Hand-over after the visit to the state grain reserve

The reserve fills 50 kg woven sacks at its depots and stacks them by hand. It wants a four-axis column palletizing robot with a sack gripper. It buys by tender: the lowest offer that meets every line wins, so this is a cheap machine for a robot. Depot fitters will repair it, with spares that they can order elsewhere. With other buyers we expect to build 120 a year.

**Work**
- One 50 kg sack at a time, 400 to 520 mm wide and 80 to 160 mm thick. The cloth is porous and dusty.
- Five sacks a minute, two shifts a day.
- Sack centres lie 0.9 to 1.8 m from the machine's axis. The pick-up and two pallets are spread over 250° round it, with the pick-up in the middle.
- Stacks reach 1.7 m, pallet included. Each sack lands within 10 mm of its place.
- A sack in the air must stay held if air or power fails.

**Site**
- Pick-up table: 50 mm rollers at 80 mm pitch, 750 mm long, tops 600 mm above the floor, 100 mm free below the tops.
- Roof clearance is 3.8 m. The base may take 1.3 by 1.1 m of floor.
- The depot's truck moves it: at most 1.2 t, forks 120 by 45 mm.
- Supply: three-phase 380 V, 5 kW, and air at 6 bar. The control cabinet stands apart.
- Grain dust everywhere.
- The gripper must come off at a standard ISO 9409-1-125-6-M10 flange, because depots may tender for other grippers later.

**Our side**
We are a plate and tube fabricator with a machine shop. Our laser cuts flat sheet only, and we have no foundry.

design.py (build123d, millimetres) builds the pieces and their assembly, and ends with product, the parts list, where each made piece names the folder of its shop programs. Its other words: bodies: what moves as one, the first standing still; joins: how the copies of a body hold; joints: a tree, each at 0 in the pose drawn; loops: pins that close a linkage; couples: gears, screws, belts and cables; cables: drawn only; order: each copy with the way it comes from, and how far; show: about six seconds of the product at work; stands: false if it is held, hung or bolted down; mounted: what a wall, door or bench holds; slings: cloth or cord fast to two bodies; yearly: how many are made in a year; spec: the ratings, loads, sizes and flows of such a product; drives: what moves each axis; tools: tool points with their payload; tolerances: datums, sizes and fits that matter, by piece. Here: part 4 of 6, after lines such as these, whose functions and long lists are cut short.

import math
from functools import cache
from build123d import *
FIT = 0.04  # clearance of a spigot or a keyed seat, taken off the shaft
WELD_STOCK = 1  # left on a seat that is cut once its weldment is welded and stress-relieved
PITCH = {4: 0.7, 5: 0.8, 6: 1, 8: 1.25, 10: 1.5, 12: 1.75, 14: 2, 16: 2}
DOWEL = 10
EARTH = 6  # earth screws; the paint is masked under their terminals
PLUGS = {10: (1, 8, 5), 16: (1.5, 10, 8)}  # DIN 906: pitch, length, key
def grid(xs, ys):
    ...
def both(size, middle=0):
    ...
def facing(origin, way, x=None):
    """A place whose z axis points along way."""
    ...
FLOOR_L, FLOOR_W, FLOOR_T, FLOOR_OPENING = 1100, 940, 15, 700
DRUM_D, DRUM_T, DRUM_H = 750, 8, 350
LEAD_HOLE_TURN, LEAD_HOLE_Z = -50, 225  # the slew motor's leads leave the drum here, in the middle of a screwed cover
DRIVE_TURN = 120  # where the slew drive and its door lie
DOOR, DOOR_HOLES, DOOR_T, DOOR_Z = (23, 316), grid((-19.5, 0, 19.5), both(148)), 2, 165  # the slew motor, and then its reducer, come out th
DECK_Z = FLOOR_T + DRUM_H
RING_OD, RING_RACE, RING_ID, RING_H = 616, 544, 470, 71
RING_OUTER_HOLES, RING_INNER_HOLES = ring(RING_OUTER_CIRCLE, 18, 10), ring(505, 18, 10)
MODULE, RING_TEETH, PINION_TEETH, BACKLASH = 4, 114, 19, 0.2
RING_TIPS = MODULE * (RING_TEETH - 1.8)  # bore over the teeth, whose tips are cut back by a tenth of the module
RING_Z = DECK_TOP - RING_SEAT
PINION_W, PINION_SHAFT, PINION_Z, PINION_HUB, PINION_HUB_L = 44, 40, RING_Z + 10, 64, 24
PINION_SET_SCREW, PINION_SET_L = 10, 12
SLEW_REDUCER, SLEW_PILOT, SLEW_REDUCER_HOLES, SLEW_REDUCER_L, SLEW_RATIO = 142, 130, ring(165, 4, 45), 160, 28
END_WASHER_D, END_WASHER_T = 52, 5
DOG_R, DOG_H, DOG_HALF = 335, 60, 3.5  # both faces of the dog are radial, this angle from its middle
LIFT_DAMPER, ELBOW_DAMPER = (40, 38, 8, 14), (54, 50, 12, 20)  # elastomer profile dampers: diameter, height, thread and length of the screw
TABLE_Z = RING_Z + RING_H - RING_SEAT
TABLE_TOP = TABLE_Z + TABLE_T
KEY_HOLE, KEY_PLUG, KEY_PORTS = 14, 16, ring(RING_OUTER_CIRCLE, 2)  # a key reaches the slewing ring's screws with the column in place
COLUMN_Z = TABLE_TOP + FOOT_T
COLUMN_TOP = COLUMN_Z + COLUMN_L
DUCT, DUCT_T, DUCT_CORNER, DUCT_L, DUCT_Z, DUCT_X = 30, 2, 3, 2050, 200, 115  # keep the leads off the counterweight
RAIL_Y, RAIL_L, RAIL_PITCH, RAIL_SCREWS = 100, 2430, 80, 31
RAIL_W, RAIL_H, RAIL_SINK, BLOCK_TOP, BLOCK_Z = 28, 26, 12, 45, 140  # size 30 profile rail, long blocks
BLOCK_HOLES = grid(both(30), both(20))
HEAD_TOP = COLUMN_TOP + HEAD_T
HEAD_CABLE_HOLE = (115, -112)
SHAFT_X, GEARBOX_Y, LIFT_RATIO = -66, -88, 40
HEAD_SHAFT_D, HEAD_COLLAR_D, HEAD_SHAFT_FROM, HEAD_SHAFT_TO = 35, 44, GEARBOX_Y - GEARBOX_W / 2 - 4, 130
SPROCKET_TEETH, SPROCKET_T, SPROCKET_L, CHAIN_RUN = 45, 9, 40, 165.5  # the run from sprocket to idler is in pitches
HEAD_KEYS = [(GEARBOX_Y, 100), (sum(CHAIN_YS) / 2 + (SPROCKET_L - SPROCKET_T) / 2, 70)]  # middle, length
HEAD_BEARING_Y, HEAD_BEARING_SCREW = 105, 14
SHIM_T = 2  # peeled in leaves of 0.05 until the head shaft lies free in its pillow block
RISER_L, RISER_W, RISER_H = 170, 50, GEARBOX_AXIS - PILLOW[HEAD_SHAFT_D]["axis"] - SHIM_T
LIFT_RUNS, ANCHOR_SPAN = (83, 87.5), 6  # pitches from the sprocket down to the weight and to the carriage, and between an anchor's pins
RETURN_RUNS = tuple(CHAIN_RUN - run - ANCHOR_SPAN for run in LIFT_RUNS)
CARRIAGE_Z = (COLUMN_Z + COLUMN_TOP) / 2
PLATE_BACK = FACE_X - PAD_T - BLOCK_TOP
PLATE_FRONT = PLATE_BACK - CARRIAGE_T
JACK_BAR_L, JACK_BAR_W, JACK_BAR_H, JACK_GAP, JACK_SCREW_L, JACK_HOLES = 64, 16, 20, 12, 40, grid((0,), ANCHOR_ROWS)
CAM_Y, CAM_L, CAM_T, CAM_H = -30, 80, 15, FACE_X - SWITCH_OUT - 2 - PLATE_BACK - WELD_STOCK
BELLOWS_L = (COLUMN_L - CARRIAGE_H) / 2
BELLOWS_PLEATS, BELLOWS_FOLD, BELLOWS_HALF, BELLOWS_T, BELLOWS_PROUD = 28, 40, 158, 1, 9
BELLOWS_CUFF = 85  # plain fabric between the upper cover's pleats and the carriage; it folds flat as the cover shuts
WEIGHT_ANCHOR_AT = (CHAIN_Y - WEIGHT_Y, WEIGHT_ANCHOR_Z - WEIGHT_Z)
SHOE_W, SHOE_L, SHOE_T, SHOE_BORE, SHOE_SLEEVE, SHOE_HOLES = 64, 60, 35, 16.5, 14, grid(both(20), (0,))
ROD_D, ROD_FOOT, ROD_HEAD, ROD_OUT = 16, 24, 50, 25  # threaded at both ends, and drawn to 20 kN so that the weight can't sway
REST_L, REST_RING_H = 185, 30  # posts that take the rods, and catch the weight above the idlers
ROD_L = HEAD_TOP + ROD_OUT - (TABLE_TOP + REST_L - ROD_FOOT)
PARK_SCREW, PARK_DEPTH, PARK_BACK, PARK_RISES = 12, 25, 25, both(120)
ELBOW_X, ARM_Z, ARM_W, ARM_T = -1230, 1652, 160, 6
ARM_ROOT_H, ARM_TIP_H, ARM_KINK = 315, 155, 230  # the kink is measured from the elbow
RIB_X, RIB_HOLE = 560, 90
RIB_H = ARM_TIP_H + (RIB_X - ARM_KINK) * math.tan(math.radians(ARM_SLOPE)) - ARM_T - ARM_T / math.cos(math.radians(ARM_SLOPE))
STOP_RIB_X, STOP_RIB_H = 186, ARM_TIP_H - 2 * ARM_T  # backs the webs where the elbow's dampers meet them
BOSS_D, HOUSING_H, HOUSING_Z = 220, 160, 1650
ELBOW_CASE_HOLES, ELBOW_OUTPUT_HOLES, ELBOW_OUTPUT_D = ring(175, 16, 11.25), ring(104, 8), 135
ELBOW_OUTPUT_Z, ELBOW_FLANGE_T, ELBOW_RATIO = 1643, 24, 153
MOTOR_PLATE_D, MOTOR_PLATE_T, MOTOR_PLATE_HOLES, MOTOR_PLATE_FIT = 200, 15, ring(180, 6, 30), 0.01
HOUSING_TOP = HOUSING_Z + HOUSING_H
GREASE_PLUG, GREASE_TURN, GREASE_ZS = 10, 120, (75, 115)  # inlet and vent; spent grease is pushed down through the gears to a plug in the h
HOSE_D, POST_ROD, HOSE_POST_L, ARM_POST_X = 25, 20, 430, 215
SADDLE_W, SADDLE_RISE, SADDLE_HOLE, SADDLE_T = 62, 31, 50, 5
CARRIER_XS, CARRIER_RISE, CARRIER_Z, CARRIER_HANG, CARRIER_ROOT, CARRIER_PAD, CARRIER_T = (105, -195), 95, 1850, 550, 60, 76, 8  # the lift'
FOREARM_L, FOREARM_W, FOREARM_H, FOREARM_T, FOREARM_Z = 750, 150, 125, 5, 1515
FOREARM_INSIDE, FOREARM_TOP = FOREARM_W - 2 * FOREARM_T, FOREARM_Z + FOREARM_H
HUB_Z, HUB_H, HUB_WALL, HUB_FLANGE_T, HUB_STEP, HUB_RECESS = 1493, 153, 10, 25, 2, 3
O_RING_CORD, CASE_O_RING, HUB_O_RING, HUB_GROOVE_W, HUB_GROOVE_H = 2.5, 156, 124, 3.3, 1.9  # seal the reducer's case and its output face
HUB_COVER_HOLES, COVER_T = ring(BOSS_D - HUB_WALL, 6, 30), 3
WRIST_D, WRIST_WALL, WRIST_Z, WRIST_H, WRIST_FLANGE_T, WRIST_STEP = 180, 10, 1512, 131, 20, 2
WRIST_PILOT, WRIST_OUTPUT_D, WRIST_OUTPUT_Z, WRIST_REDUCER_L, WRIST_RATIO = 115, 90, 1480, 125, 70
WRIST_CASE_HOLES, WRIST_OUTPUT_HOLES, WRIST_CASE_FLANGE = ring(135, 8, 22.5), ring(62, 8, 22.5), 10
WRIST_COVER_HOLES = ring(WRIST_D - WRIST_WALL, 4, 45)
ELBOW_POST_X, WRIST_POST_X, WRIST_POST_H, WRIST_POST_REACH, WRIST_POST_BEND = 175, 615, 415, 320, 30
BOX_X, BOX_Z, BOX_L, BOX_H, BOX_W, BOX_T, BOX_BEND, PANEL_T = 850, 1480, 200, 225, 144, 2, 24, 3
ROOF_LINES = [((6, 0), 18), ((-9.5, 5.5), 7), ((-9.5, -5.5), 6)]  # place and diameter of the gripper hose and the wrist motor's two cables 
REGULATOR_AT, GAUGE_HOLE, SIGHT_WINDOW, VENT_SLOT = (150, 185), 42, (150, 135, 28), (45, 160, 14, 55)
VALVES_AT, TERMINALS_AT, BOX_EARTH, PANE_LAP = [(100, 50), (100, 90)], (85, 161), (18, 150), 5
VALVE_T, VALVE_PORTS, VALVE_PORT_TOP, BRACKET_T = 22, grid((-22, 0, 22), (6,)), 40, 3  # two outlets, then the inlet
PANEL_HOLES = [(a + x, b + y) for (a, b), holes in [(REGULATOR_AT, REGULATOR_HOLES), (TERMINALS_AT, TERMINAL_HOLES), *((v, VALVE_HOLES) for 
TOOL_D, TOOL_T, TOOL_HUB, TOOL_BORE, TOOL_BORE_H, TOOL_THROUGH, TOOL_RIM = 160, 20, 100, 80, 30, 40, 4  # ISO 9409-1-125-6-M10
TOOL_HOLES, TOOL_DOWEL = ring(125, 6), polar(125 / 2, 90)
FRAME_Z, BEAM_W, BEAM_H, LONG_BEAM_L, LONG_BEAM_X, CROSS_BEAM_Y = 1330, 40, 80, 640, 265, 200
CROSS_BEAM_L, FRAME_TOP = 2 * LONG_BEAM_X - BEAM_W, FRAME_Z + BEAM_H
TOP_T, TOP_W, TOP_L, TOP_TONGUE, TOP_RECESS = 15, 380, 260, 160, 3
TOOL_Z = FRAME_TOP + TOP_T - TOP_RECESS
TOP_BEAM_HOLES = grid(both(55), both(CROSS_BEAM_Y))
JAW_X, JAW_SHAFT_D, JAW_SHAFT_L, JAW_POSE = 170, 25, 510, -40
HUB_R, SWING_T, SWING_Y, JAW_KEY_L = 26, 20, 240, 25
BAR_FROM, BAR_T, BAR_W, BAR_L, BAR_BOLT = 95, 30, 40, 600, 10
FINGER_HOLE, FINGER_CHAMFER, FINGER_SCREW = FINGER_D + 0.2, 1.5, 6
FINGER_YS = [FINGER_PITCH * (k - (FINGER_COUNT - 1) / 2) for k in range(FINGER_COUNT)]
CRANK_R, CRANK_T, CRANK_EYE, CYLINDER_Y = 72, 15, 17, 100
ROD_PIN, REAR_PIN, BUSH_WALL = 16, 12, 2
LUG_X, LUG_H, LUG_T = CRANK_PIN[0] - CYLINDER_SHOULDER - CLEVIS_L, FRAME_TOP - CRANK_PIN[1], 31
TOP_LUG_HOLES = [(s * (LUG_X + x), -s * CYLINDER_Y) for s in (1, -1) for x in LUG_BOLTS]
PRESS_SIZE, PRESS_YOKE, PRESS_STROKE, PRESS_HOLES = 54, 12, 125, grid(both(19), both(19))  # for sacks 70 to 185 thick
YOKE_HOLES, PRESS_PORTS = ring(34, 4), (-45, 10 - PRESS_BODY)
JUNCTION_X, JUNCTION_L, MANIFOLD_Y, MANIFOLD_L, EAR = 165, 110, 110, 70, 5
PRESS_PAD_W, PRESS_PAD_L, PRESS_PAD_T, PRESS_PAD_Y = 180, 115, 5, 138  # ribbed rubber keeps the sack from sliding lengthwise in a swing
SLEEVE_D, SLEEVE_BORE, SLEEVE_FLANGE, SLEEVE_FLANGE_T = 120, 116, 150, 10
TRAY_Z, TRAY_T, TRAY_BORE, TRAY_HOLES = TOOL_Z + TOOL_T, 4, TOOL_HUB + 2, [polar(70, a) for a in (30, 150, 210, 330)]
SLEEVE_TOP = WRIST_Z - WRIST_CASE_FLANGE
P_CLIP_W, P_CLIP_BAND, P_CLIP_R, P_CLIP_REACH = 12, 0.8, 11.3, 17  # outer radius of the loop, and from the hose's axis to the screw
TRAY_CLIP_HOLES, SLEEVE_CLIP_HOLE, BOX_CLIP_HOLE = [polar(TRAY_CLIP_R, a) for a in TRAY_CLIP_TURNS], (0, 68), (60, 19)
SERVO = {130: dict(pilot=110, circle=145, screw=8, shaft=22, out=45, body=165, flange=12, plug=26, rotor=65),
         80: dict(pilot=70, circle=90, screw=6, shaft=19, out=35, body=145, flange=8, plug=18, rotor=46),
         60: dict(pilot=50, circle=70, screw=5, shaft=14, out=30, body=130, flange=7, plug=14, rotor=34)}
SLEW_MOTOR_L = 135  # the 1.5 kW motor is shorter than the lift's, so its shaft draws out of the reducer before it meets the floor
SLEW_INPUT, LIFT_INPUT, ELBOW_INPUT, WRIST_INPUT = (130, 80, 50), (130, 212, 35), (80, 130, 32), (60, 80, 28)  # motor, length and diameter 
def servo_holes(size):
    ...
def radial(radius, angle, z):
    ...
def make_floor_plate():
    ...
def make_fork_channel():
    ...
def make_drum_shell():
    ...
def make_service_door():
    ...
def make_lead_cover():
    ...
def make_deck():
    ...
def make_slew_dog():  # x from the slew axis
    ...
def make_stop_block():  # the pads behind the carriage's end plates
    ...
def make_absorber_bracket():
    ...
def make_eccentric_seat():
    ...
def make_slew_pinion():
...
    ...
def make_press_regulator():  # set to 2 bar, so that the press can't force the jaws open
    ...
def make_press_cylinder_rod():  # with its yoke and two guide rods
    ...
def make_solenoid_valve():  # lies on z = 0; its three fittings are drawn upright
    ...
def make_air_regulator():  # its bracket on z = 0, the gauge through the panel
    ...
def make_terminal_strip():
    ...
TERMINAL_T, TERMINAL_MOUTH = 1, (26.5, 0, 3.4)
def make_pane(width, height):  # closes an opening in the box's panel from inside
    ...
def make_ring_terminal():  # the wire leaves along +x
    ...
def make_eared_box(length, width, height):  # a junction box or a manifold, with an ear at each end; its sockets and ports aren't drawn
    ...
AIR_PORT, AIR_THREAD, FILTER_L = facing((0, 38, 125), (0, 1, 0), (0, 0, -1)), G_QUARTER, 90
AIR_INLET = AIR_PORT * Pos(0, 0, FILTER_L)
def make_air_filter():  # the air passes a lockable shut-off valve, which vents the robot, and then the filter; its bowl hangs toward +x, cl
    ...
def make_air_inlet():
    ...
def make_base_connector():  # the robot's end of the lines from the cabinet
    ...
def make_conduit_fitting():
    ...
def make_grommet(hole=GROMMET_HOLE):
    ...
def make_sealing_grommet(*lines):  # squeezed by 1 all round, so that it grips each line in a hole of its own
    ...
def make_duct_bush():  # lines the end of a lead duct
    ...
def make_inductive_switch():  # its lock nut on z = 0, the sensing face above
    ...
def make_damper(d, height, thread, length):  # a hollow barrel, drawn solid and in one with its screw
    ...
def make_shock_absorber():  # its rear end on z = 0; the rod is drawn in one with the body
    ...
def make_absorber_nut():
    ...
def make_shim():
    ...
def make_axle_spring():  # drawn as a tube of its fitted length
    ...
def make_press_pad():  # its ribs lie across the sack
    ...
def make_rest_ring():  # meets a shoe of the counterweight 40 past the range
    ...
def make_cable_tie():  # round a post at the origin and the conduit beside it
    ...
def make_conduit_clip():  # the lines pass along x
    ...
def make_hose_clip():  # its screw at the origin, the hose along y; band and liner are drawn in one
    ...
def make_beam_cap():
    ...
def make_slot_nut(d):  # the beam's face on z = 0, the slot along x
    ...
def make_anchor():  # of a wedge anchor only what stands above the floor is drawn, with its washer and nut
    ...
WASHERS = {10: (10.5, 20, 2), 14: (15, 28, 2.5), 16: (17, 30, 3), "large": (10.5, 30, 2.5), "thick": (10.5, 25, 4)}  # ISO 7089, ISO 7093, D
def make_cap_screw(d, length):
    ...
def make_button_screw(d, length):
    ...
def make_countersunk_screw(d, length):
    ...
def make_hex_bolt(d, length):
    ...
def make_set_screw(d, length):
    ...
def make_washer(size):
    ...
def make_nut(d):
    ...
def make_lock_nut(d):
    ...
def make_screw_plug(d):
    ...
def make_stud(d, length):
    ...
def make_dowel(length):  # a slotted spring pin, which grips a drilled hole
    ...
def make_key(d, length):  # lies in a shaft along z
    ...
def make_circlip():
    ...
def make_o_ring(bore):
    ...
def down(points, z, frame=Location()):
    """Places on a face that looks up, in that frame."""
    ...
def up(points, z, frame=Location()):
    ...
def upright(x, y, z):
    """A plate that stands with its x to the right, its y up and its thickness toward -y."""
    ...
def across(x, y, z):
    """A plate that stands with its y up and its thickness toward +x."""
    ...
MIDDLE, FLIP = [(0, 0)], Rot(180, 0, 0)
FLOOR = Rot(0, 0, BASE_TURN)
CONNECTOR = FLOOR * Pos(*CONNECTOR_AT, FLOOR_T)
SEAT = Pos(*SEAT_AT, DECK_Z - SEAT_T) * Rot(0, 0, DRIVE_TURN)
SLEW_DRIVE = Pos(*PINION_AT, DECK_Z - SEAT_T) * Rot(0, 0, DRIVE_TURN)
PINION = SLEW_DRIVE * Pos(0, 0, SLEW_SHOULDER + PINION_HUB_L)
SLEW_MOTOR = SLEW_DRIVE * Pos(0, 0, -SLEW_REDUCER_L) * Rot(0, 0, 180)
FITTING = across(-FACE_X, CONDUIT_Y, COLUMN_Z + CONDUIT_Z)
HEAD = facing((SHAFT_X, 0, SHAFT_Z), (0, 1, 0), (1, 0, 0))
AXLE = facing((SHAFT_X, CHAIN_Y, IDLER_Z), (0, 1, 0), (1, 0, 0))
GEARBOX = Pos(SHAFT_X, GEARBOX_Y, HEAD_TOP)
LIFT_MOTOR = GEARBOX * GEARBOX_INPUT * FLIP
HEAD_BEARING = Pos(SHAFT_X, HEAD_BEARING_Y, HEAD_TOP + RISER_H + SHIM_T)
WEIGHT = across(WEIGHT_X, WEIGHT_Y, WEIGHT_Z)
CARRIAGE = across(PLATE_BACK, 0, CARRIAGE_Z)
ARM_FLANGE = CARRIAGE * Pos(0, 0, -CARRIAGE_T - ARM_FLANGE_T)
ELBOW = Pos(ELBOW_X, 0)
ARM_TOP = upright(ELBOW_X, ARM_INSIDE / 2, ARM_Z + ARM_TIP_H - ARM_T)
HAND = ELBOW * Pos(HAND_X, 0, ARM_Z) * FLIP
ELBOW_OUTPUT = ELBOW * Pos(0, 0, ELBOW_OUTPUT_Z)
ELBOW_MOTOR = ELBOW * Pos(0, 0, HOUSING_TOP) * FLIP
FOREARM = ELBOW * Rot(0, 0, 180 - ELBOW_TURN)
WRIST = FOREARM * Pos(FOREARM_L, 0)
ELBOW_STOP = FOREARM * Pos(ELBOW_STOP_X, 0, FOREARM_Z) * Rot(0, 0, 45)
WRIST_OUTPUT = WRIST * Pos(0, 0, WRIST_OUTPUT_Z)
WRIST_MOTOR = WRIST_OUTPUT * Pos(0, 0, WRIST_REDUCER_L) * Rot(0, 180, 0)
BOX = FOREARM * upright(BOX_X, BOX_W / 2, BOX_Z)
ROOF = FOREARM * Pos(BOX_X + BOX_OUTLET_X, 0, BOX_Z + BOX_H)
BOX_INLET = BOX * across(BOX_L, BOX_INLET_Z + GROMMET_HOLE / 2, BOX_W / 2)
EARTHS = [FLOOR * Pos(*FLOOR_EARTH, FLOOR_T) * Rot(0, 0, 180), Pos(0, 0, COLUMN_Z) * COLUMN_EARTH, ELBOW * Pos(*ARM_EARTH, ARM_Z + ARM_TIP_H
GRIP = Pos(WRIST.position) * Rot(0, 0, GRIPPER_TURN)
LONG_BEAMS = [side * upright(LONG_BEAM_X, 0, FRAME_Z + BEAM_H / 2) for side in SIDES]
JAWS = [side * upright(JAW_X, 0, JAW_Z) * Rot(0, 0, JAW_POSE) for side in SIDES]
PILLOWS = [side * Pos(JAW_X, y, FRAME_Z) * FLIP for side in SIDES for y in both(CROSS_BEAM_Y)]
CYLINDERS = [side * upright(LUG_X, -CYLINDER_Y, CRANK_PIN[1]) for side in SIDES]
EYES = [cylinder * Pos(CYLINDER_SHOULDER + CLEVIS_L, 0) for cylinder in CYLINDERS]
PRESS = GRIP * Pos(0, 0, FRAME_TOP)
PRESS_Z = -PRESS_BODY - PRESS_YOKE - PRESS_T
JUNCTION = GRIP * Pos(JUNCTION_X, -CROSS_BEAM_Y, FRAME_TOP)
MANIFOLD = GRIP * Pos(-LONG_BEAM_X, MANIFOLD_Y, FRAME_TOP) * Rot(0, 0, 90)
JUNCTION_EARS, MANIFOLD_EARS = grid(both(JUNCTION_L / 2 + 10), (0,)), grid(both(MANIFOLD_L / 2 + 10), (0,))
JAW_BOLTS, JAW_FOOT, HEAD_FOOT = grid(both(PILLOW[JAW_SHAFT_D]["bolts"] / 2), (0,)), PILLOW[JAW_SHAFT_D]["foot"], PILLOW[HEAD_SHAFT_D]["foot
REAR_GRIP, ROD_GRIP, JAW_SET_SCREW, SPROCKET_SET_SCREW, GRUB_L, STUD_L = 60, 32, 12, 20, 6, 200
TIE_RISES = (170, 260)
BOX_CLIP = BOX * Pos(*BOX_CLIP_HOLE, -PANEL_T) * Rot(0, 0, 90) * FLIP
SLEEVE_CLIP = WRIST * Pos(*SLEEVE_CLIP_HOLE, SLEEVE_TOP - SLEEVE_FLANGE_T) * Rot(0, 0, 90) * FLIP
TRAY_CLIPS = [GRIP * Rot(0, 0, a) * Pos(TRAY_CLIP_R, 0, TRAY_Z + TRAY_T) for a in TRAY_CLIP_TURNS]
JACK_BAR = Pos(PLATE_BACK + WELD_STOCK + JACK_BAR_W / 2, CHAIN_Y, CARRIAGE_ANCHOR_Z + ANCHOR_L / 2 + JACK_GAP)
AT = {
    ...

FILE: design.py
    "Valve screw": up(PANEL_HOLES[4:], -PANEL_T, BOX),
    "Panel screw": up(PANEL_HOLES[:4], -PANEL_T, BOX),
    "Panel nut": down(PANEL_HOLES[:4], BRACKET_T, BOX) + down(PANEL_HOLES[4:], VALVE_T, BOX),
    "Box earth screw": up([BOX_EARTH], -PANEL_T, BOX),
    "Elbow buffer": [ELBOW_STOP * seat for seat in ELBOW_DAMPER_SEATS],
    "Wrist reducer screw": up(WRIST_CASE_HOLES, SLEEVE_TOP - SLEEVE_FLANGE_T, WRIST),
    "Wrist motor screw": up(servo_holes(60), -SERVO[60]["flange"], WRIST_MOTOR),
    "Wrist cover screw": down(WRIST_COVER_HOLES, WRIST_Z + WRIST_H + COVER_T, WRIST),
    "Arm post tie": [ELBOW * Pos(ARM_POST_X, 0, ARM_Z + ARM_TIP_H + z) for z in TIE_RISES],
    "Elbow post tie": [FOREARM * Pos(ELBOW_POST_X, 0, FOREARM_TOP + z) for z in TIE_RISES],
    "Wrist post tie": [FOREARM * facing((WRIST_POST_X + x, 0, FOREARM_Z + WRIST_POST_H), (1, 0, 0), (0, 0, 1)) for x in (120, 290)],
    "Wrist hose clip": [BOX_CLIP, SLEEVE_CLIP],
    "Box clip screw": [BOX_CLIP * Pos(0, 0, 2 * P_CLIP_BAND)],
    "Sleeve clip screw": [SLEEVE_CLIP * Pos(0, 0, 2 * P_CLIP_BAND)],
    "Tray screw": down(TRAY_HOLES, TRAY_Z + TRAY_T, GRIP),
    "Tray hose clip": TRAY_CLIPS,
    "Tray clip screw": [clip * Pos(0, 0, 2 * P_CLIP_BAND) for clip in TRAY_CLIPS],
    "Tray clip nut": up(TRAY_CLIP_HOLES, TRAY_Z, GRIP),
    "Flange screw": up(WRIST_OUTPUT_HOLES, TOOL_Z + TOOL_BORE_H, GRIP),
    "Tool screw": up(TOOL_HOLES, FRAME_TOP, GRIP),
    "Cross beam": [GRIP * across(0, y, FRAME_Z + BEAM_H / 2) for y in both(CROSS_BEAM_Y)],
    "Long beam": LONG_BEAMS,
    "Beam cap": [beam * end * Pos(0, 0, LONG_BEAM_L / 2) for beam in LONG_BEAMS for end in (Location(), FLIP)],
    "Beam washer": [beam * across(BEAM_W / 2, y, z) for beam in LONG_BEAMS for y, z in LONG_BEAM_HOLES],
    "Beam screw": [beam * across(BEAM_W / 2 + WASHERS["large"][2], y, z) for beam in LONG_BEAMS for y, z in LONG_BEAM_HOLES],
    "Top slot nut": down(TOP_BEAM_HOLES, FRAME_TOP, GRIP),
    "Top plate screw": down(TOP_BEAM_HOLES, FRAME_TOP + TOP_T, GRIP),
    "Bearing slot nut": [place for block in PILLOWS for place in down(JAW_BOLTS, 0, block)],
    "Jaw bearing": PILLOWS,
    "Jaw bearing ring": [jaw * end * Pos(0, 0, CROSS_BEAM_Y) for jaw in JAWS for end in (Location(), FLIP)],
    "Jaw bearing washer": [place for block in PILLOWS for place in down(JAW_BOLTS, JAW_FOOT, block)],
    "Jaw bearing screw": [place for block in PILLOWS for place in down(JAW_BOLTS, JAW_FOOT + WASHERS["thick"][2], block)],
    "Jaw shaft": JAWS,
    "Jaw key": [jaw * Pos(0, 0, z) for jaw in JAWS for z in JAW_KEYS],
    "Crank": [jaw * Pos(0, 0, CYLINDER_Y) for jaw in JAWS],
    "Swing arm": [jaw * Pos(0, 0, z) for jaw in JAWS for z in both(SWING_Y)],
    "Jaw set screw": [jaw * upright(0, -(JAW_SHAFT_D - FIT) / 2 - JAW_SET_SCREW, z) for jaw in JAWS for z in JAW_KEYS],
    "Finger bar": [jaw * Pos(BAR_FROM + BAR_T / 2, 0) for jaw in JAWS],
    "Bar screw": [jaw * across(BAR_FROM + BAR_T - 9, y, z) for jaw in JAWS for y, z in BAR_BOLTS],
    "Finger": [jaw * Pos(BAR_FROM, 0, z) for jaw in JAWS for z in FINGER_YS],
    "Finger screw": [jaw * upright(BAR_FROM + BAR_T / 2, -BAR_W / 2, z) for jaw in JAWS for z in FINGER_YS],
    "Jaw check valve": [cylinder * CHECK_PORT for cylinder in CYLINDERS],
    "Press pad": up(grid((0,), both(PRESS_PAD_Y)), PRESS_Z, PRESS),
    "Cylinder lug": CYLINDERS,
    "Lug screw": down(TOP_LUG_HOLES, FRAME_TOP + TOP_T, GRIP),
    "Cylinder rod": [cylinder * across(0, 0, 0) for cylinder in CYLINDERS],
    "Rear pin": [cylinder * Pos(0, 0, REAR_GRIP / 2) for cylinder in CYLINDERS],
    "Rear clip": [cylinder * Pos(0, 0, -REAR_GRIP / 2 - 0.22) * FLIP for cylinder in CYLINDERS],
    "Rod clevis": EYES,
    "Rod pin": [eye * Pos(0, 0, ROD_GRIP / 2) for eye in EYES],
    "Rod clip": [eye * Pos(0, 0, -ROD_GRIP / 2 - 0.22) * FLIP for eye in EYES],
    "Press cylinder screw": down(PRESS_HOLES, TOP_T - TOP_RECESS - 7, PRESS),
    "Press plate screw with thread lock": up(YOKE_HOLES, PRESS_Z, PRESS),
    "Junction slot nut": down(JUNCTION_EARS, 0, JUNCTION),
    "Junction screw": down(JUNCTION_EARS, EAR, JUNCTION),
    "Manifold slot nut": down(MANIFOLD_EARS, 0, MANIFOLD),
    "Manifold screw": down(MANIFOLD_EARS, EAR, MANIFOLD),
}
AT["Column saddle grommet"] = [place * Pos(0, SADDLE_RISE, SADDLE_T) for place in AT["Column saddle"]]
AT["Duct bush"] = [duct * end for duct in AT["Lead duct"] for end in (FLIP, Pos(0, 0, DUCT_L))]
AT["Carrier bracket"] = [saddle * Pos(0, CARRIER_RISE) * FLIP for saddle in AT["Carrier saddle"]]
AT["Carrier screw"] = [place for saddle in AT["Carrier saddle"] for place in up(CARRIER_HOLES, -6, saddle)]
AT["Jaw grub screw"] = [place * grub_place(JAW_SHAFT_D, (JAW_SHAFT_D - FIT) / 2 + GRUB_L) for place in AT["Jaw bearing ring"]]
for piece, beside in {"Idler bearing ring": "Idler sprocket", "Lift chain": "Drive sprocket", "Lug bush": "Cylinder lug", "Jaw cylinder": "Cylinder lug", "Crank bush": "Rod clevis"}.items():
    AT[piece] = AT[beside]

# Standard, thread and length of each screw; all but those of covers are set with medium thread lock
SCREWS = {
    "Connector screw": ("ISO4762", 8, 16), "Door screw": ("ISO7380", 6, 10), "Seat screw": ("ISO4762", 10, 35), "Slew reducer screw": ("ISO4762", 10, 35),
    "Slew motor screw": ("ISO4762", 8, 25), "Pinion screw with thread lock": ("ISO4017", 10, 25), "Pinion set screw": ("ISO4026", PINION_SET_SCREW, PINION_SET_L),
    "Outer ring screw": ("ISO4762", 12, 65), "Inner ring screw": ("ISO4762", 12, 35),
    "Skirt screw": ("ISO7380", 6, 12), "Tension stud": ("ROD", 12, STUD_L), "Foot bolt": ("ISO4017", 16, 45), "Rail screw": ("ISO4762", 8, 25),
    "Fitting screw": ("ISO4762", 6, 12), "Carrier screw": ("ISO4762", 6, 12), "Parking screw": ("ISO4017", PARK_SCREW, 35), "Shaft screw with thread lock": ("ISO4017", 10, 25), "Sprocket set screw": ("ISO4026", 8, SPROCKET_SET_SCREW),
    "Gearbox screw": ("ISO4017", 12, 30), "Lift motor screw": ("ISO4762", 8, 25), "Head bearing screw": ("ISO4762", HEAD_BEARING_SCREW, 100), "Weight screw": ("ISO4762", 10, 40),
    "Shoe screw": ("ISO4762", 8, 100), "Block screw": ("ISO4762", 8, 20), "Clamp screw": ("ISO4762", 10, 40), "Jack screw": ("ISO4026", 8, JACK_SCREW_L), "Arm bolt": ("ISO4017", 16, 35),
    "Elbow reducer screw": ("ISO4762", 8, 40), "Motor plate screw": ("ISO4762", 8, 20), "Elbow motor screw": ("ISO4762", 6, 20), "Hub screw": ("ISO4762", 12, 40),
    "Hub cover screw": ("ISO7380", 5, 12), "Lid screw": ("ISO7380", 5, 8), "Valve screw": ("ISO7380", 4, 30), "Panel screw": ("ISO7380", 4, 12),
    "Wrist reducer screw": ("ISO4762", 6, 35), "Wrist motor screw": ("ISO4762", 5, 16), "Wrist cover screw": ("ISO7380", 5, 12), "Flange screw": ("ISO4762", 8, 45),
    "Tool screw": ("ISO4762", 10, 30), "Beam screw": ("ISO7380", 10, 60), "Top plate screw": ("ISO4762", 10, 25), "Jaw bearing screw": ("ISO4762", 10, 30),
    "Jaw set screw": ("ISO4026", 8, JAW_SET_SCREW), "Bar screw": ("ISO4762", 8, 35), "Finger screw": ("ISO4762", FINGER_SCREW, 25),
    "Lug screw": ("ISO4762", 8, 30), "Press cylinder screw": ("ISO4762", 6, 16), "Press plate screw with thread lock": ("ISO7380", 6, 12), "Junction screw": ("ISO4762", 8, 16),
    "Manifold screw": ("ISO4762", 8, 16), "Jaw grub screw": ("ISO4026", 6, GRUB_L), "Head grub screw": ("ISO4026", 8, GRUB_L), "Hatch screw": ("ISO7380", 6, 12),
    "Hand hole screw": ("ISO7380", 6, 10), "Clip screw": ("ISO7380", 5, 8), "Earth screw": ("ISO4762", EARTH, 8), "Box earth screw": ("ISO7380", EARTH, 12),
    "Lead cover screw": ("ISO7380", 6, 10), "Tray screw": ("ISO10642", 4, 12), "Tray clip screw": ("ISO7380", 5, 16), "Box clip screw": ("ISO7380", 5, 16), "Sleeve clip screw": ("ISO7380", 5, 10),
}


def screw(name):
    standard, d, length = SCREWS[name]
    return {"ISO4762": make_cap_screw, "ISO7380": make_button_screw, "ISO10642": make_countersunk_screw, "ISO4017": make_hex_bolt, "ISO4026": make_set_screw, "ROD": make_stud}[standard](d, length)


if __name__ == "__main__":
    assembly = Compound(children=[
        # Base
        FLOOR * make_floor_plate(),  # Floor plate-1
        *[place * make_fork_channel() for place in AT["Fork channel"]],  # Fork channel
        *[place * make_anchor() for place in AT["Floor anchor"]],  # Floor anchor
        Pos(0, 0, FLOOR_T) * make_drum_shell(),  # Drum shell-1
        Pos(0, 0, DECK_Z) * make_deck(),  # Deck-1
        Pos(0, 0, FLOOR_T + DOOR_Z) * Rot(0, 0, DRIVE_TURN) * make_service_door(),  # Service door-1
        *[place * screw("Door screw") for place in AT["Door screw"]],  # Door screw
        Pos(0, 0, FLOOR_T + LEAD_HOLE_Z) * Rot(0, 0, LEAD_HOLE_TURN) * make_lead_cover(),  # Lead cover-1
        *[place * screw("Lead cover screw") for place in AT["Lead cover screw"]],  # Lead cover screw
        radial(DRUM_D / 2 + DOOR_T, LEAD_HOLE_TURN, FLOOR_T + LEAD_HOLE_Z) * make_grommet(),  # Drum grommet-1
        CONNECTOR * make_base_connector(),  # Base connector-1
        *[place * screw("Connector screw") for place in AT["Connector screw"]],  # Connector screw
        CONNECTOR * AIR_PORT * make_air_filter(),  # Air filter-1
        CONNECTOR * AIR_INLET * make_air_inlet(),  # Air inlet-1
        *[place * make_absorber_bracket() for place in AT["Slew stop"]],  # Slew stop
        *[place * make_shock_absorber() for place in AT["Slew absorber"]],  # Slew absorber
        *[place * make_absorber_nut() for place in AT["Absorber nut"]],  # Absorber nut
        *[place * make_inductive_switch() for place in AT["Slew switch"]],  # Slew switch
        # Slew drive
        SEAT * make_eccentric_seat(),  # Eccentric seat-1
        *[place * make_washer(10) for place in AT["Seat washer"]],  # Seat washer
        *[place * screw("Seat screw") for place in AT["Seat screw"]],  # Seat screw
        SLEW_DRIVE * make_slew_reducer_case(),  # Slew reducer-1
        SLEW_DRIVE * make_slew_reducer_output(),  # Slew reducer output-1
        SLEW_MOTOR * FLIP * make_reducer_input(*SLEW_INPUT),  # Slew reducer input-1
        *[place * screw("Slew reducer screw") for place in AT["Slew reducer screw"]],  # Slew reducer screw
        SLEW_MOTOR * make_servo_case(130, SLEW_MOTOR_L),  # Slew motor-1
        SLEW_MOTOR * make_servo_rotor(130, SLEW_MOTOR_L),  # Slew rotor-1
        *[place * screw("Slew motor screw") for place in AT["Slew motor screw"]],  # Slew motor screw
        PINION * make_slew_pinion(),  # Slew pinion-1
        *[place * screw("Pinion set screw") for place in AT["Pinion set screw"]],  # Pinion set screw
        SLEW_DRIVE * Pos(0, 0, SLEW_PINION_END) * make_end_washer(),  # Pinion washer-1
        SLEW_DRIVE * Pos(0, 0, SLEW_PINION_END + END_WASHER_T) * screw("Pinion screw with thread lock"),  # Pinion screw with thread lock-1
        Pos(0, 0, RING_Z) * make_slew_ring_outer(),  # Slewing ring outer-1
        Pos(0, 0, RING_Z) * make_slew_ring_inner(),  # Slewing ring gear-1
        *[place * screw("Outer ring screw") for place in AT["Outer ring screw"]],  # Outer ring screw
        *[place * screw("Inner ring screw") for place in AT["Inner ring screw"]],  # Inner ring screw
        # Turntable and column
        Pos(0, 0, TABLE_Z) * make_turntable(),  # Turntable-1
        Pos(0, 0, TABLE_Z - DOG_H) * Rot(0, 0, 180) * make_slew_dog(),  # Slew dog-1
        *[place * make_dust_skirt() for place in AT["Dust skirt"]],  # Dust skirt
        *[place * screw("Skirt screw") for place in AT["Skirt screw"]],  # Skirt screw
        Pos(0, 0, TABLE_TOP) * make_foot_flange(),  # Foot flange-1
        *[place * make_dowel(40) for place in AT["Foot dowel"]],  # Foot dowel
        *[place * make_washer(16) for place in AT["Foot washer"]],  # Foot washer
        *[place * screw("Foot bolt") for place in AT["Foot bolt"]],  # Foot bolt
        *[place * make_screw_plug(KEY_PLUG) for place in AT["Key plug"]],  # Key plug
        Pos(0, 0, COLUMN_Z) * make_column_near_half(),  # Column near half-1
        Pos(0, 0, COLUMN_Z) * make_column_far_half(),  # Column far half-1
        *[place * make_lead_duct() for place in AT["Lead duct"]],  # Lead duct
        *[place * make_duct_bush() for place in AT["Duct bush"]],  # Duct bush
        *[place * make_column_hatch() for place in AT["Column hatch"]],  # Column hatch
        *[place * screw("Hatch screw") for place in AT["Hatch screw"]],  # Hatch screw
        *[place * screw("Parking screw") for place in AT["Parking screw"]],  # Parking screw
        *[place * make_rail_pad() for place in AT["Rail pad"]],  # Rail pad
        *[place * make_rail() for place in AT["Lift rail"]],  # Lift rail
        *[place * screw("Rail screw") for place in AT["Rail screw"]],  # Rail screw
        Pos(0, 0, COLUMN_TOP) * make_head_plate(),  # Head plate-1
        *[place * make_lifting_eye() for place in AT["Lifting eye"]],  # Lifting eye
        *[place * make_buffer_post() for place in AT["Buffer post"]],  # Buffer post
        *[place * make_damper(*LIFT_DAMPER) for place in AT["Lift buffer"]],  # Lift buffer
        *[place * make_inductive_switch() for place in AT["Lift switch"]],  # Lift switch
        *[place * make_hose_saddle() for place in AT["Column saddle"]],  # Column saddle
        *[place * make_grommet(SADDLE_HOLE) for place in AT["Column saddle grommet"]],  # Column saddle grommet
        *[place * make_carrier_saddle() for place in AT["Carrier saddle"]],  # Carrier saddle
        *[place * make_conduit_fitting() for place in AT["Carrier bracket"]],  # Carrier bracket
        *[place * screw("Carrier screw") for place in AT["Carrier screw"]],  # Carrier screw
        FITTING * make_conduit_fitting(),  # Conduit fitting-1
        *[place * screw("Fitting screw") for place in AT["Fitting screw"]],  # Fitting screw
        *[place * make_grommet() for place in AT["Column grommet"]],  # Column grommet
        Pos(*HEAD_CABLE_HOLE, HEAD_TOP) * make_grommet(),  # Head grommet-1
        Pos(PLATE_FRONT - BELLOWS_PROUD, 0, COLUMN_Z) * make_bellows(),  # Lower bellows-1
        Pos(PLATE_FRONT - BELLOWS_PROUD, 0, COLUMN_TOP - BELLOWS_L) * make_bellows(BELLOWS_CUFF),  # Upper bellows-1
        # Lift drive
        GEARBOX * make_gearbox_case(),  # Lift gearbox-1
        GEARBOX * GEARBOX_OUTPUT * make_gearbox_wheel(),  # Lift gearbox wheel-1
        GEARBOX * GEARBOX_INPUT * make_reducer_input(*LIFT_INPUT),  # Lift gearbox worm-1
        *[place * screw("Gearbox screw") for place in AT["Gearbox screw"]],  # Gearbox screw
        LIFT_MOTOR * make_servo_case(130, brake=True),  # Lift motor-1
        LIFT_MOTOR * make_servo_rotor(130),  # Lift rotor-1
        *[place * screw("Lift motor screw") for place in AT["Lift motor screw"]],  # Lift motor screw
        HEAD * make_head_shaft(),  # Head shaft-1
        HEAD * Pos(0, 0, HEAD_KEYS[0][0]) * make_key(HEAD_SHAFT_D, HEAD_KEYS[0][1]),  # Gearbox key-1
        HEAD * Pos(0, 0, HEAD_KEYS[1][0]) * make_key(HEAD_SHAFT_D, HEAD_KEYS[1][1]),  # Sprocket key-1
        HEAD * Pos(0, 0, HEAD_SHAFT_FROM - 1) * FLIP * make_end_washer(),  # Shaft washer-1
        HEAD * Pos(0, 0, HEAD_SHAFT_FROM - 1 - END_WASHER_T) * FLIP * screw("Shaft screw with thread lock"),  # Shaft screw with thread lock-1
        *[place * make_sprocket() for place in AT["Drive sprocket"]],  # Drive sprocket
        *[place * screw("Sprocket set screw") for place in AT["Sprocket set screw"]],  # Sprocket set screw
        HEAD_BEARING * Pos(0, 0, -SHIM_T - RISER_H) * make_bearing_riser(),  # Bearing riser-1
        HEAD_BEARING * Pos(0, 0, -SHIM_T) * make_shim(),  # Bearing shim-1
        HEAD_BEARING * make_pillow_block(HEAD_SHAFT_D),  # Head bearing-1
        HEAD * Pos(0, 0, HEAD_BEARING_Y) * make_pillow_ring(HEAD_SHAFT_D),  # Head bearing ring-1
        HEAD * Pos(0, 0, HEAD_BEARING_Y) * grub_place(HEAD_SHAFT_D, (HEAD_SHAFT_D - FIT) / 2 + GRUB_L) * screw("Head grub screw"),  # Head grub screw-1
        *[place * make_washer(HEAD_BEARING_SCREW) for place in AT["Head bearing washer"]],  # Head bearing washer
        *[place * screw("Head bearing screw") for place in AT["Head bearing screw"]],  # Head bearing screw
        *[place * make_lift_chain() for place in AT["Lift chain"]],  # Lift chain
        *[place * screw("Tension stud") for place in AT["Tension stud"]],  # Tension stud
        *[place * make_nut(12) for place in AT["Stud lock nut"]],  # Stud lock nut
        *[place * make_axle_spring() for place in AT["Axle spring"]],  # Axle spring
        *[place * make_lock_nut(12) for place in AT["Tension nut"]],  # Tension nut
        AXLE * make_idler_axle(),  # Idler axle-1
        *[place * make_idler_wheel() for place in AT["Idler sprocket"]],  # Idler sprocket
        *[place * make_idler_ring() for place in AT["Idler bearing ring"]],  # Idler bearing ring
        *[place * make_circlip() for place in AT["Idler circlip"]],  # Idler circlip
        # Counterweight
        *[place * make_rest_post() for place in AT["Rest post"]],  # Rest post
        *[place * make_rest_ring() for place in AT["Rest ring"]],  # Rest ring
        *[place * make_guide_rod() for place in AT["Guide rod"]],  # Guide rod
        *[place * make_washer(ROD_D) for place in AT["Rod washer"]],  # Rod washer
        *[place * make_nut(ROD_D) for place in AT["Rod nut"]],  # Rod nut
        WEIGHT * make_front_weight(),  # Front weight-1
        WEIGHT * Pos(0, 0, SHOE_T) * make_back_weight(),  # Back weight-1
        WEIGHT * Pos(*WEIGHT_ANCHOR_AT) * make_weight_anchor(),  # Weight anchor-1
        *[place * screw("Weight screw") for place in AT["Weight screw"]],  # Weight screw
        *[place * make_weight_shoe() for place in AT["Weight shoe"]],  # Weight shoe
        *[place * make_shoe_sleeve() for place in AT["Shoe sleeve"]],  # Shoe sleeve
        *[place * screw("Shoe screw") for place in AT["Shoe screw"]],  # Shoe screw
        # Carriage and inner arm
        *[place * make_rail_block() for place in AT["Rail block"]],  # Rail block
        CARRIAGE * make_carriage_plate(),  # Carriage plate-1
        *[place * make_carriage_cheek() for place in AT["Carriage cheek"]],  # Carriage cheek
        *[place * make_carriage_end() for place in AT["Carriage end"]],  # Carriage end
        *[place * make_stop_block() for place in AT["Buffer pad"]],  # Buffer pad
        *[place * screw("Block screw") for place in AT["Block screw"]],  # Block screw
        *[place * make_carriage_anchor() for place in AT["Carriage anchor"]],  # Carriage anchor
        *[place * make_washer("thick") for place in AT["Clamp washer"]],  # Clamp washer
        *[place * screw("Clamp screw") for place in AT["Clamp screw"]],  # Clamp screw
        JACK_BAR * make_jack_bar(),  # Jack bar-1
        *[place * screw("Jack screw") for place in AT["Jack screw"]],  # Jack screw
        upright(PLATE_BACK + WELD_STOCK, CAM_Y, CARRIAGE_Z) * make_switch_cam(),  # Switch cam-1
        ARM_FLANGE * make_arm_flange(),  # Arm flange-1
        *[place * make_dowel(30) for place in AT["Arm dowel"]],  # Arm dowel
        *[place * make_washer(16) for place in AT["Arm washer"]],  # Arm washer
        *[place * screw("Arm bolt") for place in AT["Arm bolt"]],  # Arm bolt
        *[place * make_arm_web() for place in AT["Arm web"]],  # Arm web
        Pos(ELBOW_X, 0, ARM_Z) * make_arm_bottom(),  # Arm bottom-1
        ARM_TOP * make_arm_top(),  # Arm top-1
        across(ELBOW_X + RIB_X, 0, ARM_Z + ARM_T + RIB_H / 2) * make_arm_rib(),  # Arm rib-1
        across(ELBOW_X + STOP_RIB_X, 0, ARM_Z + ARM_TIP_H / 2) * make_stop_rib(),  # Stop rib-1
        HAND * make_hand_hole_cover(),  # Hand hole cover-1
        *[place * screw("Hand hole screw") for place in AT["Hand hole screw"]],  # Hand hole screw
        *[place * make_conduit_clip() for place in AT["Conduit clip"]],  # Conduit clip
        *[place * screw("Clip screw") for place in AT["Clip screw"]],  # Clip screw
        ELBOW * Pos(ARM_POST_X, 0, ARM_Z) * make_hose_post(),  # Arm post-1
        *[place * make_cable_tie() for place in AT["Arm post tie"]],  # Arm post tie
        # Elbow
        ELBOW * Pos(0, 0, HOUSING_Z) * make_elbow_housing(),  # Elbow housing-1
        ELBOW_OUTPUT * make_elbow_reducer_case(),  # Elbow reducer-1
        ELBOW_OUTPUT * make_elbow_reducer_output(),  # Elbow reducer output-1
        ELBOW_MOTOR * FLIP * make_reducer_input(*ELBOW_INPUT),  # Elbow reducer input-1
        ELBOW_OUTPUT * Pos(0, 0, O_RING_Z) * make_o_ring(CASE_O_RING),  # Elbow O-ring-1
        *[place * screw("Elbow reducer screw") for place in AT["Elbow reducer screw"]],  # Elbow reducer screw
        *[place * make_screw_plug(GREASE_PLUG) for place in AT["Grease plug"]],  # Grease plug
        ELBOW * Pos(0, 0, HOUSING_TOP - MOTOR_PLATE_T) * make_motor_plate(),  # Motor plate-1
        *[place * screw("Motor plate screw") for place in AT["Motor plate screw"]],  # Motor plate screw
        ELBOW_MOTOR * make_servo_case(80),  # Elbow motor-1
        ELBOW_MOTOR * make_servo_rotor(80),  # Elbow rotor-1
        *[place * screw("Elbow motor screw") for place in AT["Elbow motor screw"]],  # Elbow motor screw
        # Forearm and wrist
        FOREARM * Pos(0, 0, HUB_Z) * make_hub_tube(),  # Hub tube-1
        FOREARM * Pos(0, 0, HUB_Z + HUB_H - HUB_FLANGE_T) * make_hub_flange(),  # Hub flange-1
        FOREARM * Pos(0, 0, ELBOW_OUTPUT_Z - HUB_GROOVE_H / 2) * make_o_ring(HUB_O_RING),  # Hub O-ring-1
        FOREARM * Pos(0, 0, HUB_Z + HUB_H - HUB_FLANGE_T) * FLIP * make_screw_plug(GREASE_PLUG),  # Drain plug-1
        *[place * screw("Hub screw") for place in AT["Hub screw"]],  # Hub screw
        FOREARM * Pos(0, 0, HUB_Z - COVER_T) * make_hub_cover(),  # Hub cover-1
        *[place * screw("Hub cover screw") for place in AT["Hub cover screw"]],  # Hub cover screw
        *[place * make_forearm_web() for place in AT["Forearm web"]],  # Forearm web
        *[place * make_forearm_flat() for place in AT["Forearm flat"]],  # Forearm flat
        FOREARM * Pos(ELBOW_POST_X, 0, FOREARM_Z) * make_hose_post(),  # Elbow post-1
        ELBOW_STOP * make_elbow_stop(),  # Elbow stop-1
        *[place * make_damper(*ELBOW_DAMPER) for place in AT["Elbow buffer"]],  # Elbow buffer
        *[place * make_cable_tie() for place in AT["Elbow post tie"]],  # Elbow post tie

        FOREARM * Pos(WRIST_POST_X, 0, FOREARM_Z) * make_wrist_post(),  # Wrist post-1
        *[place * make_cable_tie() for place in AT["Wrist post tie"]],  # Wrist post tie
        WRIST * Pos(0, 0, WRIST_Z) * make_wrist_tube(),  # Wrist tube-1
        WRIST * Pos(0, 0, WRIST_Z) * make_wrist_flange(),  # Wrist flange-1
        WRIST_OUTPUT * make_wrist_reducer_case(),  # Wrist reducer-1
        GRIP * Pos(0, 0, WRIST_OUTPUT_Z) * make_wrist_reducer_output(),  # Wrist reducer output-1
        WRIST_MOTOR * FLIP * make_reducer_input(*WRIST_INPUT),  # Wrist reducer input-1
        *[place * screw("Wrist reducer screw") for place in AT["Wrist reducer screw"]],  # Wrist reducer screw
        WRIST_MOTOR * make_servo_case(60),  # Wrist motor-1
        WRIST_MOTOR * make_servo_rotor(60),  # Wrist rotor-1
        *[place * screw("Wrist motor screw") for place in AT["Wrist motor screw"]],  # Wrist motor screw
        WRIST * Pos(0, 0, WRIST_Z + WRIST_H) * make_wrist_cover(),  # Wrist cover-1
        *[place * screw("Wrist cover screw") for place in AT["Wrist cover screw"]],  # Wrist cover screw
        # Valve box
        *[place * make_box_bracket() for place in AT["Box bracket"]],  # Box bracket
        BOX * make_box_shell(),  # Box shell-1
        BOX * Pos(0, 0, -PANEL_T) * make_box_panel(),  # Box panel-1
        FOREARM * Pos(BOX_X, 0, BOX_Z + BOX_H) * make_box_roof(),  # Box roof-1
        *[place * make_lid_bar() for place in AT["Lid bar"]],  # Lid bar
        BOX * Pos(0, 0, BOX_W) * make_box_lid(),  # Box lid-1
        *[place * screw("Lid screw") for place in AT["Lid screw"]],  # Lid screw
        ROOF * Pos(0, 0, BOX_T) * make_sealing_grommet(*ROOF_LINES),  # Roof grommet-1
        BOX_INLET * make_sealing_grommet((MIDDLE[0], HOSE_D)),  # Box grommet-1
        *[place * make_solenoid_valve() for place in AT["Solenoid valve"]],  # Solenoid valve
        *[place * screw("Valve screw") for place in AT["Valve screw"]],  # Valve screw
        BOX * Pos(*REGULATOR_AT) * make_air_regulator(),  # Air regulator-1
        BOX * Pos(*TERMINALS_AT) * make_terminal_strip(),  # Terminal strip-1
        *[place * screw("Panel screw") for place in AT["Panel screw"]],  # Panel screw
        *[place * make_lock_nut(4) for place in AT["Panel nut"]],  # Panel nut
        BOX * Pos(*SIGHT_WINDOW[:2]) * make_pane(SIGHT_WINDOW[2], SIGHT_WINDOW[2]),  # Sight window-1
        BOX * Pos(*VENT_SLOT[:2]) * make_pane(*VENT_SLOT[2:]),  # Exhaust gauze-1
        # Earthing of base, column, inner arm and forearm
        *[place * make_ring_terminal() for place in AT["Earth terminal"]],  # Earth terminal
        *[place * screw("Earth screw") for place in AT["Earth screw"]],  # Earth screw
        *[place * screw("Box earth screw") for place in AT["Box earth screw"]],  # Box earth screw
        EARTHS[3] * Pos(0, 0, TERMINAL_T) * make_lock_nut(EARTH),  # Box earth nut-1
        # Guide of the gripper hose
        WRIST * Pos(0, 0, SLEEVE_TOP) * make_hose_sleeve(),  # Hose sleeve-1
        *[place * make_hose_clip() for place in AT["Wrist hose clip"]],  # Wrist hose clip
        *[place * screw("Box clip screw") for place in AT["Box clip screw"]],  # Box clip screw
        BOX * Pos(*BOX_CLIP_HOLE) * make_lock_nut(5),  # Box clip nut-1
        *[place * screw("Sleeve clip screw") for place in AT["Sleeve clip screw"]],  # Sleeve clip screw
        GRIP * Pos(0, 0, TRAY_Z) * make_hose_tray(),  # Hose tray-1
        GRIP * Pos(0, 0, TRAY_Z + TRAY_T) * make_tray_rim(),  # Tray rim-1
        *[place * screw("Tray screw") for place in AT["Tray screw"]],  # Tray screw
        *[place * make_hose_clip() for place in AT["Tray hose clip"]],  # Tray hose clip
        *[place * screw("Tray clip screw") for place in AT["Tray clip screw"]],  # Tray clip screw
        *[place * make_lock_nut(5) for place in AT["Tray clip nut"]],  # Tray clip nut
        # Gripper frame
        GRIP * Pos(0, 0, TOOL_Z) * make_tool_flange(),  # Tool flange-1
        *[place * screw("Flange screw") for place in AT["Flange screw"]],  # Flange screw
        PRESS * make_top_plate(),  # Top plate-1
        PRESS * Pos(*TOOL_DOWEL, 1) * make_dowel(30),  # Tool dowel-1
        *[place * screw("Tool screw") for place in AT["Tool screw"]],  # Tool screw
        *[place * make_cross_beam() for place in AT["Cross beam"]],  # Cross beam
        *[place * make_long_beam() for place in AT["Long beam"]],  # Long beam
        *[place * make_washer("large") for place in AT["Beam washer"]],  # Beam washer
        *[place * screw("Beam screw") for place in AT["Beam screw"]],  # Beam screw
        *[place * make_beam_cap() for place in AT["Beam cap"]],  # Beam cap
        *[place * make_slot_nut(10) for place in AT["Top slot nut"]],  # Top slot nut
        *[place * screw("Top plate screw") for place in AT["Top plate screw"]],  # Top plate screw
        JUNCTION * make_eared_box(JUNCTION_L, 90, 60),  # Junction box-1
        *[place * make_slot_nut(8) for place in AT["Junction slot nut"]],  # Junction slot nut
        *[place * screw("Junction screw") for place in AT["Junction screw"]],  # Junction screw
        MANIFOLD * make_eared_box(MANIFOLD_L, 40, 50),  # Air manifold-1
        *[place * make_slot_nut(8) for place in AT["Manifold slot nut"]],  # Manifold slot nut
        *[place * screw("Manifold screw") for place in AT["Manifold screw"]],  # Manifold screw
        # Jaws and press
        *[place * make_pillow_block(JAW_SHAFT_D) for place in AT["Jaw bearing"]],  # Jaw bearing
        *[place * make_pillow_ring(JAW_SHAFT_D) for place in AT["Jaw bearing ring"]],  # Jaw bearing ring
        *[place * screw("Jaw grub screw") for place in AT["Jaw grub screw"]],  # Jaw grub screw
        *[place * make_slot_nut(10) for place in AT["Bearing slot nut"]],  # Bearing slot nut
        *[place * make_washer("thick") for place in AT["Jaw bearing washer"]],  # Jaw bearing washer
        *[place * screw("Jaw bearing screw") for place in AT["Jaw bearing screw"]],  # Jaw bearing screw
        *[place * make_jaw_shaft() for place in AT["Jaw shaft"]],  # Jaw shaft
        *[place * make_key(JAW_SHAFT_D, JAW_KEY_L) for place in AT["Jaw key"]],  # Jaw key
        *[place * make_crank() for place in AT["Crank"]],  # Crank
        *[place * make_bush(ROD_PIN, CRANK_T) for place in AT["Crank bush"]],  # Crank bush
        *[place * make_swing_arm() for place in AT["Swing arm"]],  # Swing arm
        *[place * screw("Jaw set screw") for place in AT["Jaw set screw"]],  # Jaw set screw
        *[place * make_finger_bar() for place in AT["Finger bar"]],  # Finger bar
        *[place * screw("Bar screw") for place in AT["Bar screw"]],  # Bar screw
        *[place * make_finger() for place in AT["Finger"]],  # Finger
        *[place * screw("Finger screw") for place in AT["Finger screw"]],  # Finger screw
        *[place * make_cylinder_lug() for place in AT["Cylinder lug"]],  # Cylinder lug
        *[place * make_bush(REAR_PIN, LUG_T) for place in AT["Lug bush"]],  # Lug bush
        *[place * screw("Lug screw") for place in AT["Lug screw"]],  # Lug screw
        *[place * make_jaw_cylinder_body() for place in AT["Jaw cylinder"]],  # Jaw cylinder
        *[place * make_check_valve() for place in AT["Jaw check valve"]],  # Jaw check valve
        *[place * make_jaw_cylinder_rod() for place in AT["Cylinder rod"]],  # Cylinder rod
        *[place * make_rod_clevis() for place in AT["Rod clevis"]],  # Rod clevis
        *[place * make_clevis_pin(REAR_PIN, REAR_GRIP) for place in AT["Rear pin"]],  # Rear pin
        *[place * make_e_clip(REAR_PIN) for place in AT["Rear clip"]],  # Rear clip
        *[place * make_clevis_pin(ROD_PIN, ROD_GRIP) for place in AT["Rod pin"]],  # Rod pin
        *[place * make_e_clip(ROD_PIN) for place in AT["Rod clip"]],  # Rod clip
        PRESS * make_press_cylinder_body(),  # Press cylinder-1
        PRESS * make_press_cylinder_rod(),  # Press rod-1
        *[place * screw("Press cylinder screw") for place in AT["Press cylinder screw"]],  # Press cylinder screw
        PRESS * PRESS_INLET * make_press_regulator(),  # Press regulator-1
        PRESS * upright(0, 0, PRESS_Z) * make_press_plate(),  # Press plate-1
        *[place * make_press_pad() for place in AT["Press pad"]],  # Press pad
        *[place * screw("Press plate screw with thread lock") for place in AT["Press plate screw with thread lock"]],  # Press plate screw with thread lock
    ])


# ======== The product
def copies(*names):
    """All copies of these pieces."""
    return [f"{name}-{k + 1}" for name in names for k in range(len(AT.get(name, [0])))]


def share(side, *names):
    """The copies of these pieces that belong to jaw 0 or jaw 1, or to either end of the energy chain."""
    return [copy for name in names for k, copy in enumerate(copies(name)) if 2 * k // len(AT[name]) == side]


def point(frame, at=(0, 0, 0)):
    return [round(v, 3) for v in (frame * Pos(*at)).position]


def heading(frame, way=(0, 0, 1)):
    return [round(v, 6) for v in ((frame * Pos(*way)).position - frame.position).normalized()]


def threads(d, places, length, male=False, pitch=None):
    return [{"male": male, "d": d, "pitch": pitch or PITCH[d], "from": point(place), "to": point(place, (0, 0, -length))} for place in places]


def made(material, finish, names, folder=None):
    return {name: {"folder": folder or name.lower().replace(" ", "_"), "material": material, "finish": finish} for name in names.split(", ")}


def unit(name, material, finish, **parts):
    """A bought unit; each part has its grams, and its threads if it has any."""
    return {part.replace("_", " "): {"bought": name, "material": material, "finish": finish, "grams": data[0], **({"threads": data[1]} if data[1:] else {})} for part, data in parts.items()}


S235, C45, AL6061 = "mild steel S235", "steel C45", "aluminium 6061-T6"
WHITE, BLACK, GREY, BLACKENED, ZINC, ANODISED = "#e4e4e6 paint", "#141518 paint", "#8b8a87 paint", "blackened steel", "zinc steel", "aluminium"
ORIGIN = [Location()]
SERVO_NAME = "AC servo motor {} flange, {}, 17-bit multi-turn absolute encoder, PTC thermal protector, IP65"

PIECES = {
    **made(S235, GREY, "Floor plate, Fork channel"),
    **made(S235, BLACK, "Drum shell, Deck, Service door, Lead cover, Turntable, Slew dog, Dust skirt, Foot flange, Front weight, Back weight"),
    **made(S235, BLACK, "Slew stop", "absorber_bracket"),
    **made(S235, WHITE, "Buffer pad", "stop_block"),
    **made(S235, WHITE, "Carrier saddle, Jack bar, Switch cam, Stop rib, Elbow stop"),
    "Rest post": {**made(S235, BLACK, "Rest post")["Rest post"], "threads": threads(ROD_D, down(MIDDLE, REST_L), ROD_FOOT + 4)},
    **made(S235, WHITE, "Column near half, Column far half, Column hatch, Lead duct, Rail pad, Head plate, Lifting eye, Buffer post, Bearing riser, Carriage plate, Carriage cheek, Carriage end"),
    **made(S235, WHITE, "Arm flange, Arm web, Arm bottom, Arm top, Arm rib, Hand hole cover, Elbow housing, Hub tube, Hub flange, Hub cover, Forearm web, Forearm flat, Wrist post"),
    **made(S235, WHITE, "Wrist tube, Wrist flange, Wrist cover, Box bracket, Box shell, Box panel, Box roof, Box lid, Lid bar"),
    **made(S235, WHITE, "Column saddle", "hose_saddle"),
    **made(S235, WHITE, "Arm post, Elbow post", "hose_post"),
    **made(S235, ZINC, "Pinion washer, Shaft washer", "end_washer"),
    **made(S235, BLACKENED, "Swing arm"),
    **made(C45, BLACKENED, "Eccentric seat, Head shaft, Idler axle, Weight anchor, Carriage anchor, Jaw shaft, Crank"),
    "Guide rod": {**made(C45, "steel", "Guide rod")["Guide rod"], "threads": threads(ROD_D, up(MIDDLE, 0), ROD_FOOT + 4, True) + threads(ROD_D, down(MIDDLE, ROD_L), ROD_HEAD, True)},
    **made("alloy steel 42CrMo4", "steel", "Slew pinion"),
    **made("acetal (POM)", "white plastic", "Weight shoe"),
    **made(AL6061, ANODISED, "Motor plate, Tool flange, Hose sleeve, Top plate, Cylinder lug, Finger bar"),
    **made("aluminium 6063-T6", ANODISED, "Cross beam, Long beam"),
    **made("aluminium 5052-H32", ANODISED, "Press plate"),
    **made("aluminium 5052-H32", "#4a4c50 paint", "Hose tray, Tray rim"),
    **made("stainless steel 304", "stainless steel", "Finger"),
    **{name: {"bought": f"{standard} M{d}x{length}"} for name, (standard, d, length) in SCREWS.items()},
    **{name: {"bought": f"ISO7089 M{d}"} for name, d in {"Seat washer": 10, "Foot washer": 16, "Head bearing washer": HEAD_BEARING_SCREW, "Arm washer": 16, "Rod washer": ROD_D}.items()},
    "Stud lock nut": {"bought": "ISO4032 M12"}, "Tension nut": {"bought": "ISO10511 M12"}, "Rod nut": {"bought": f"ISO4032 M{ROD_D}"},
    "Panel nut": {"bought": "ISO10511 M4"}, "Box earth nut": {"bought": f"ISO10511 M{EARTH}"}, "Box clip nut": {"bought": "ISO10511 M5"}, "Tray clip nut": {"bought": "ISO10511 M5"},
    **unit("large washer ISO7093 M10, 30 x 2.5", "steel", ZINC, Beam_washer=[12]),
    **unit("thick washer DIN7349 M10, 25 x 4", "steel", ZINC, Jaw_bearing_washer=[13], Clamp_washer=[13]),
    **{name: {"bought": f"slotted spring pin ISO 8752 {DOWEL} x {length}, heavy duty", "material": "spring steel", "finish": "steel", "grams": round(0.37 * length)}
       for name, length in {"Foot dowel": 40, "Arm dowel": 30, "Tool dowel": 30}.items()},
    **{name: {"bought": f"taper screw plug DIN906 M{d}x{PLUGS[d][0]}, steel", "material": "steel", "finish": BLACKENED, "grams": grams, "threads": threads(d, ORIGIN, PLUGS[d][1], True, PLUGS[d][0])}
       for name, d, grams in (("Grease plug", GREASE_PLUG, 4), ("Drain plug", GREASE_PLUG, 4), ("Key plug", KEY_PLUG, 13))},
    **unit("insulated ring lug for an M6 earth screw, 4 mm2", "copper", "yellow plastic", Earth_terminal=[2]),
    "Rear clip": {"bought": "DIN6799 9"}, "Rod clip": {"bought": "DIN6799 12"}, "Elbow O-ring": {"bought": f"ORING {CASE_O_RING}x{O_RING_CORD}"}, "Hub O-ring": {"bought": f"ORING {HUB_O_RING}x{O_RING_CORD}"},
    **unit("wedge anchor M20 with nut and washer", "steel", ZINC, Floor_anchor=[240]),
    **unit(f"four-point slewing ring {RING_OD} x {RING_TIPS:g} x {RING_H}, {RING_TEETH} inner teeth module {MODULE}, lip seals, 48 kN m tilting moment", "steel", BLACKENED,
           Slewing_ring_outer=[19000], Slewing_ring_gear=[26000, threads(12, down(RING_INNER_HOLES, RING_H), 30)]),
    **unit(SERVO_NAME.format("130 mm", "1.5 kW 380 V, 7.2 N m, 21.5 N m peak, 2000 rpm"), "aluminium", "#25262a paint", Slew_motor=[4300], Slew_rotor=[2000]),
    **unit(SERVO_NAME.format("130 mm", "2 kW 380 V, 7.7 N m, 23 N m peak, 2500 rpm, spring brake 8 N m 24 V"), "aluminium", "#25262a paint", Lift_motor=[7000], Lift_rotor=[2600]),
    **unit(SERVO_NAME.format("80 mm", "0.75 kW 380 V, 2.4 N m, 7.2 N m peak, 3000 rpm, 5000 rpm at most, high inertia 2.9 kg cm2"), "aluminium", "#9a9b9e paint", Elbow_motor=[2100], Elbow_rotor=[1100]),
    **unit(SERVO_NAME.format("60 mm", "0.4 kW 380 V, 1.27 N m, 3.8 N m peak, 3000 rpm, high inertia 0.75 kg cm2"), "aluminium", "#25262a paint", Wrist_motor=[1000], Wrist_rotor=[520]),
    **unit(f"planetary reducer size {SLEW_REDUCER}, {SLEW_RATIO}:1, 550 N m, keyed shaft {PINION_SHAFT} in tapered roller bearings for 14 kN radial", "steel", "#4a4c50 paint",
           Slew_reducer=[10000, threads(10, down(SLEW_REDUCER_HOLES, 0), 20) + threads(8, up(servo_holes(130), -SLEW_REDUCER_L), 18)],
           Slew_reducer_output=[6000, threads(10, down(MIDDLE, SLEW_SHAFT_END), 22)], Slew_reducer_input=[500]),
    **unit(f"worm gearbox NMRV 090, {LIFT_RATIO}:1, 360 N m, hollow shaft 35", "aluminium", "#b4b6b8 paint",
           Lift_gearbox=[7500, threads(8, down(servo_holes(130), 0, GEARBOX_INPUT), 18)], Lift_gearbox_wheel=[4200], Lift_gearbox_worm=[1300]),
    **unit(f"cycloidal reducer RV-40E, {ELBOW_RATIO}:1, 412 N m, main bearings 1666 N m tilting moment, output lip seal", "steel", "steel",
           Elbow_reducer=[3600], Elbow_reducer_output=[5100, threads(12, up(ELBOW_OUTPUT_HOLES, 0), 22)], Elbow_reducer_input=[600]),
    **unit(f"planetary reducer size 115 with flange output, {WRIST_RATIO}:1, 200 N m, sealed crossed roller bearing 440 N m tilting moment", "steel", "#4a4c50 paint",
           Wrist_reducer=[3300, threads(5, down(servo_holes(60), WRIST_REDUCER_L), 12)], Wrist_reducer_output=[2400, threads(8, up(WRIST_OUTPUT_HOLES, 0), 20)], Wrist_reducer_input=[150]),
    **unit(f"profile rail and carriage 30, long, {RAIL_L} long, 47.3 kN", "steel", "steel", Lift_rail=[10900], Rail_block=[1160, threads(8, down(BLOCK_HOLES, BLOCK_TOP), 10)]),
    **unit("pillow block ball bearing unit 207, shaft 35, 25.7 kN", "cast iron", "#44484d paint", Head_bearing=[1300], Head_bearing_ring=[300, threads(8, [grub_place(35, 23)], 5.5)]),
    **unit("pillow block ball bearing unit 205, shaft 25, 14 kN", "cast iron", "#44484d paint", Jaw_bearing=[715], Jaw_bearing_ring=[86, threads(6, [grub_place(25, 16.8)], 4.3)]),
    **unit(f"sprocket 10B-1, {SPROCKET_TEETH} teeth, hardened, keyed bore 35", "steel", BLACKENED, Drive_sprocket=[3500, threads(8, [facing((-40, 0, SPROCKET_L / 2), (-1, 0, 0))], 22)]),
    **unit(f"idler sprocket 10B-1, {SPROCKET_TEETH} teeth, with sealed ball bearing, bore 30", "steel", BLACKENED, Idler_sprocket=[2800], Idler_bearing_ring=[110]),
    **unit(f"roller chain 10B-1, cut to {chain_pitches(LIFT_RUNS)} and {chain_pitches(RETURN_RUNS)} links with four connecting links, matched in pairs, 22 kN", "steel", BLACKENED, Lift_chain=[5500]),
    "Idler circlip": {"bought": "shaft circlip DIN 471 30 x 1.5", "material": "spring steel", "finish": BLACKENED, "grams": 3, "flexible": True},
    **unit("parallel key DIN6885 A 10 x 8 x 100", "steel", "steel", Gearbox_key=[61]),
    **unit("parallel key DIN6885 A 10 x 8 x 70", "steel", "steel", Sprocket_key=[43]),
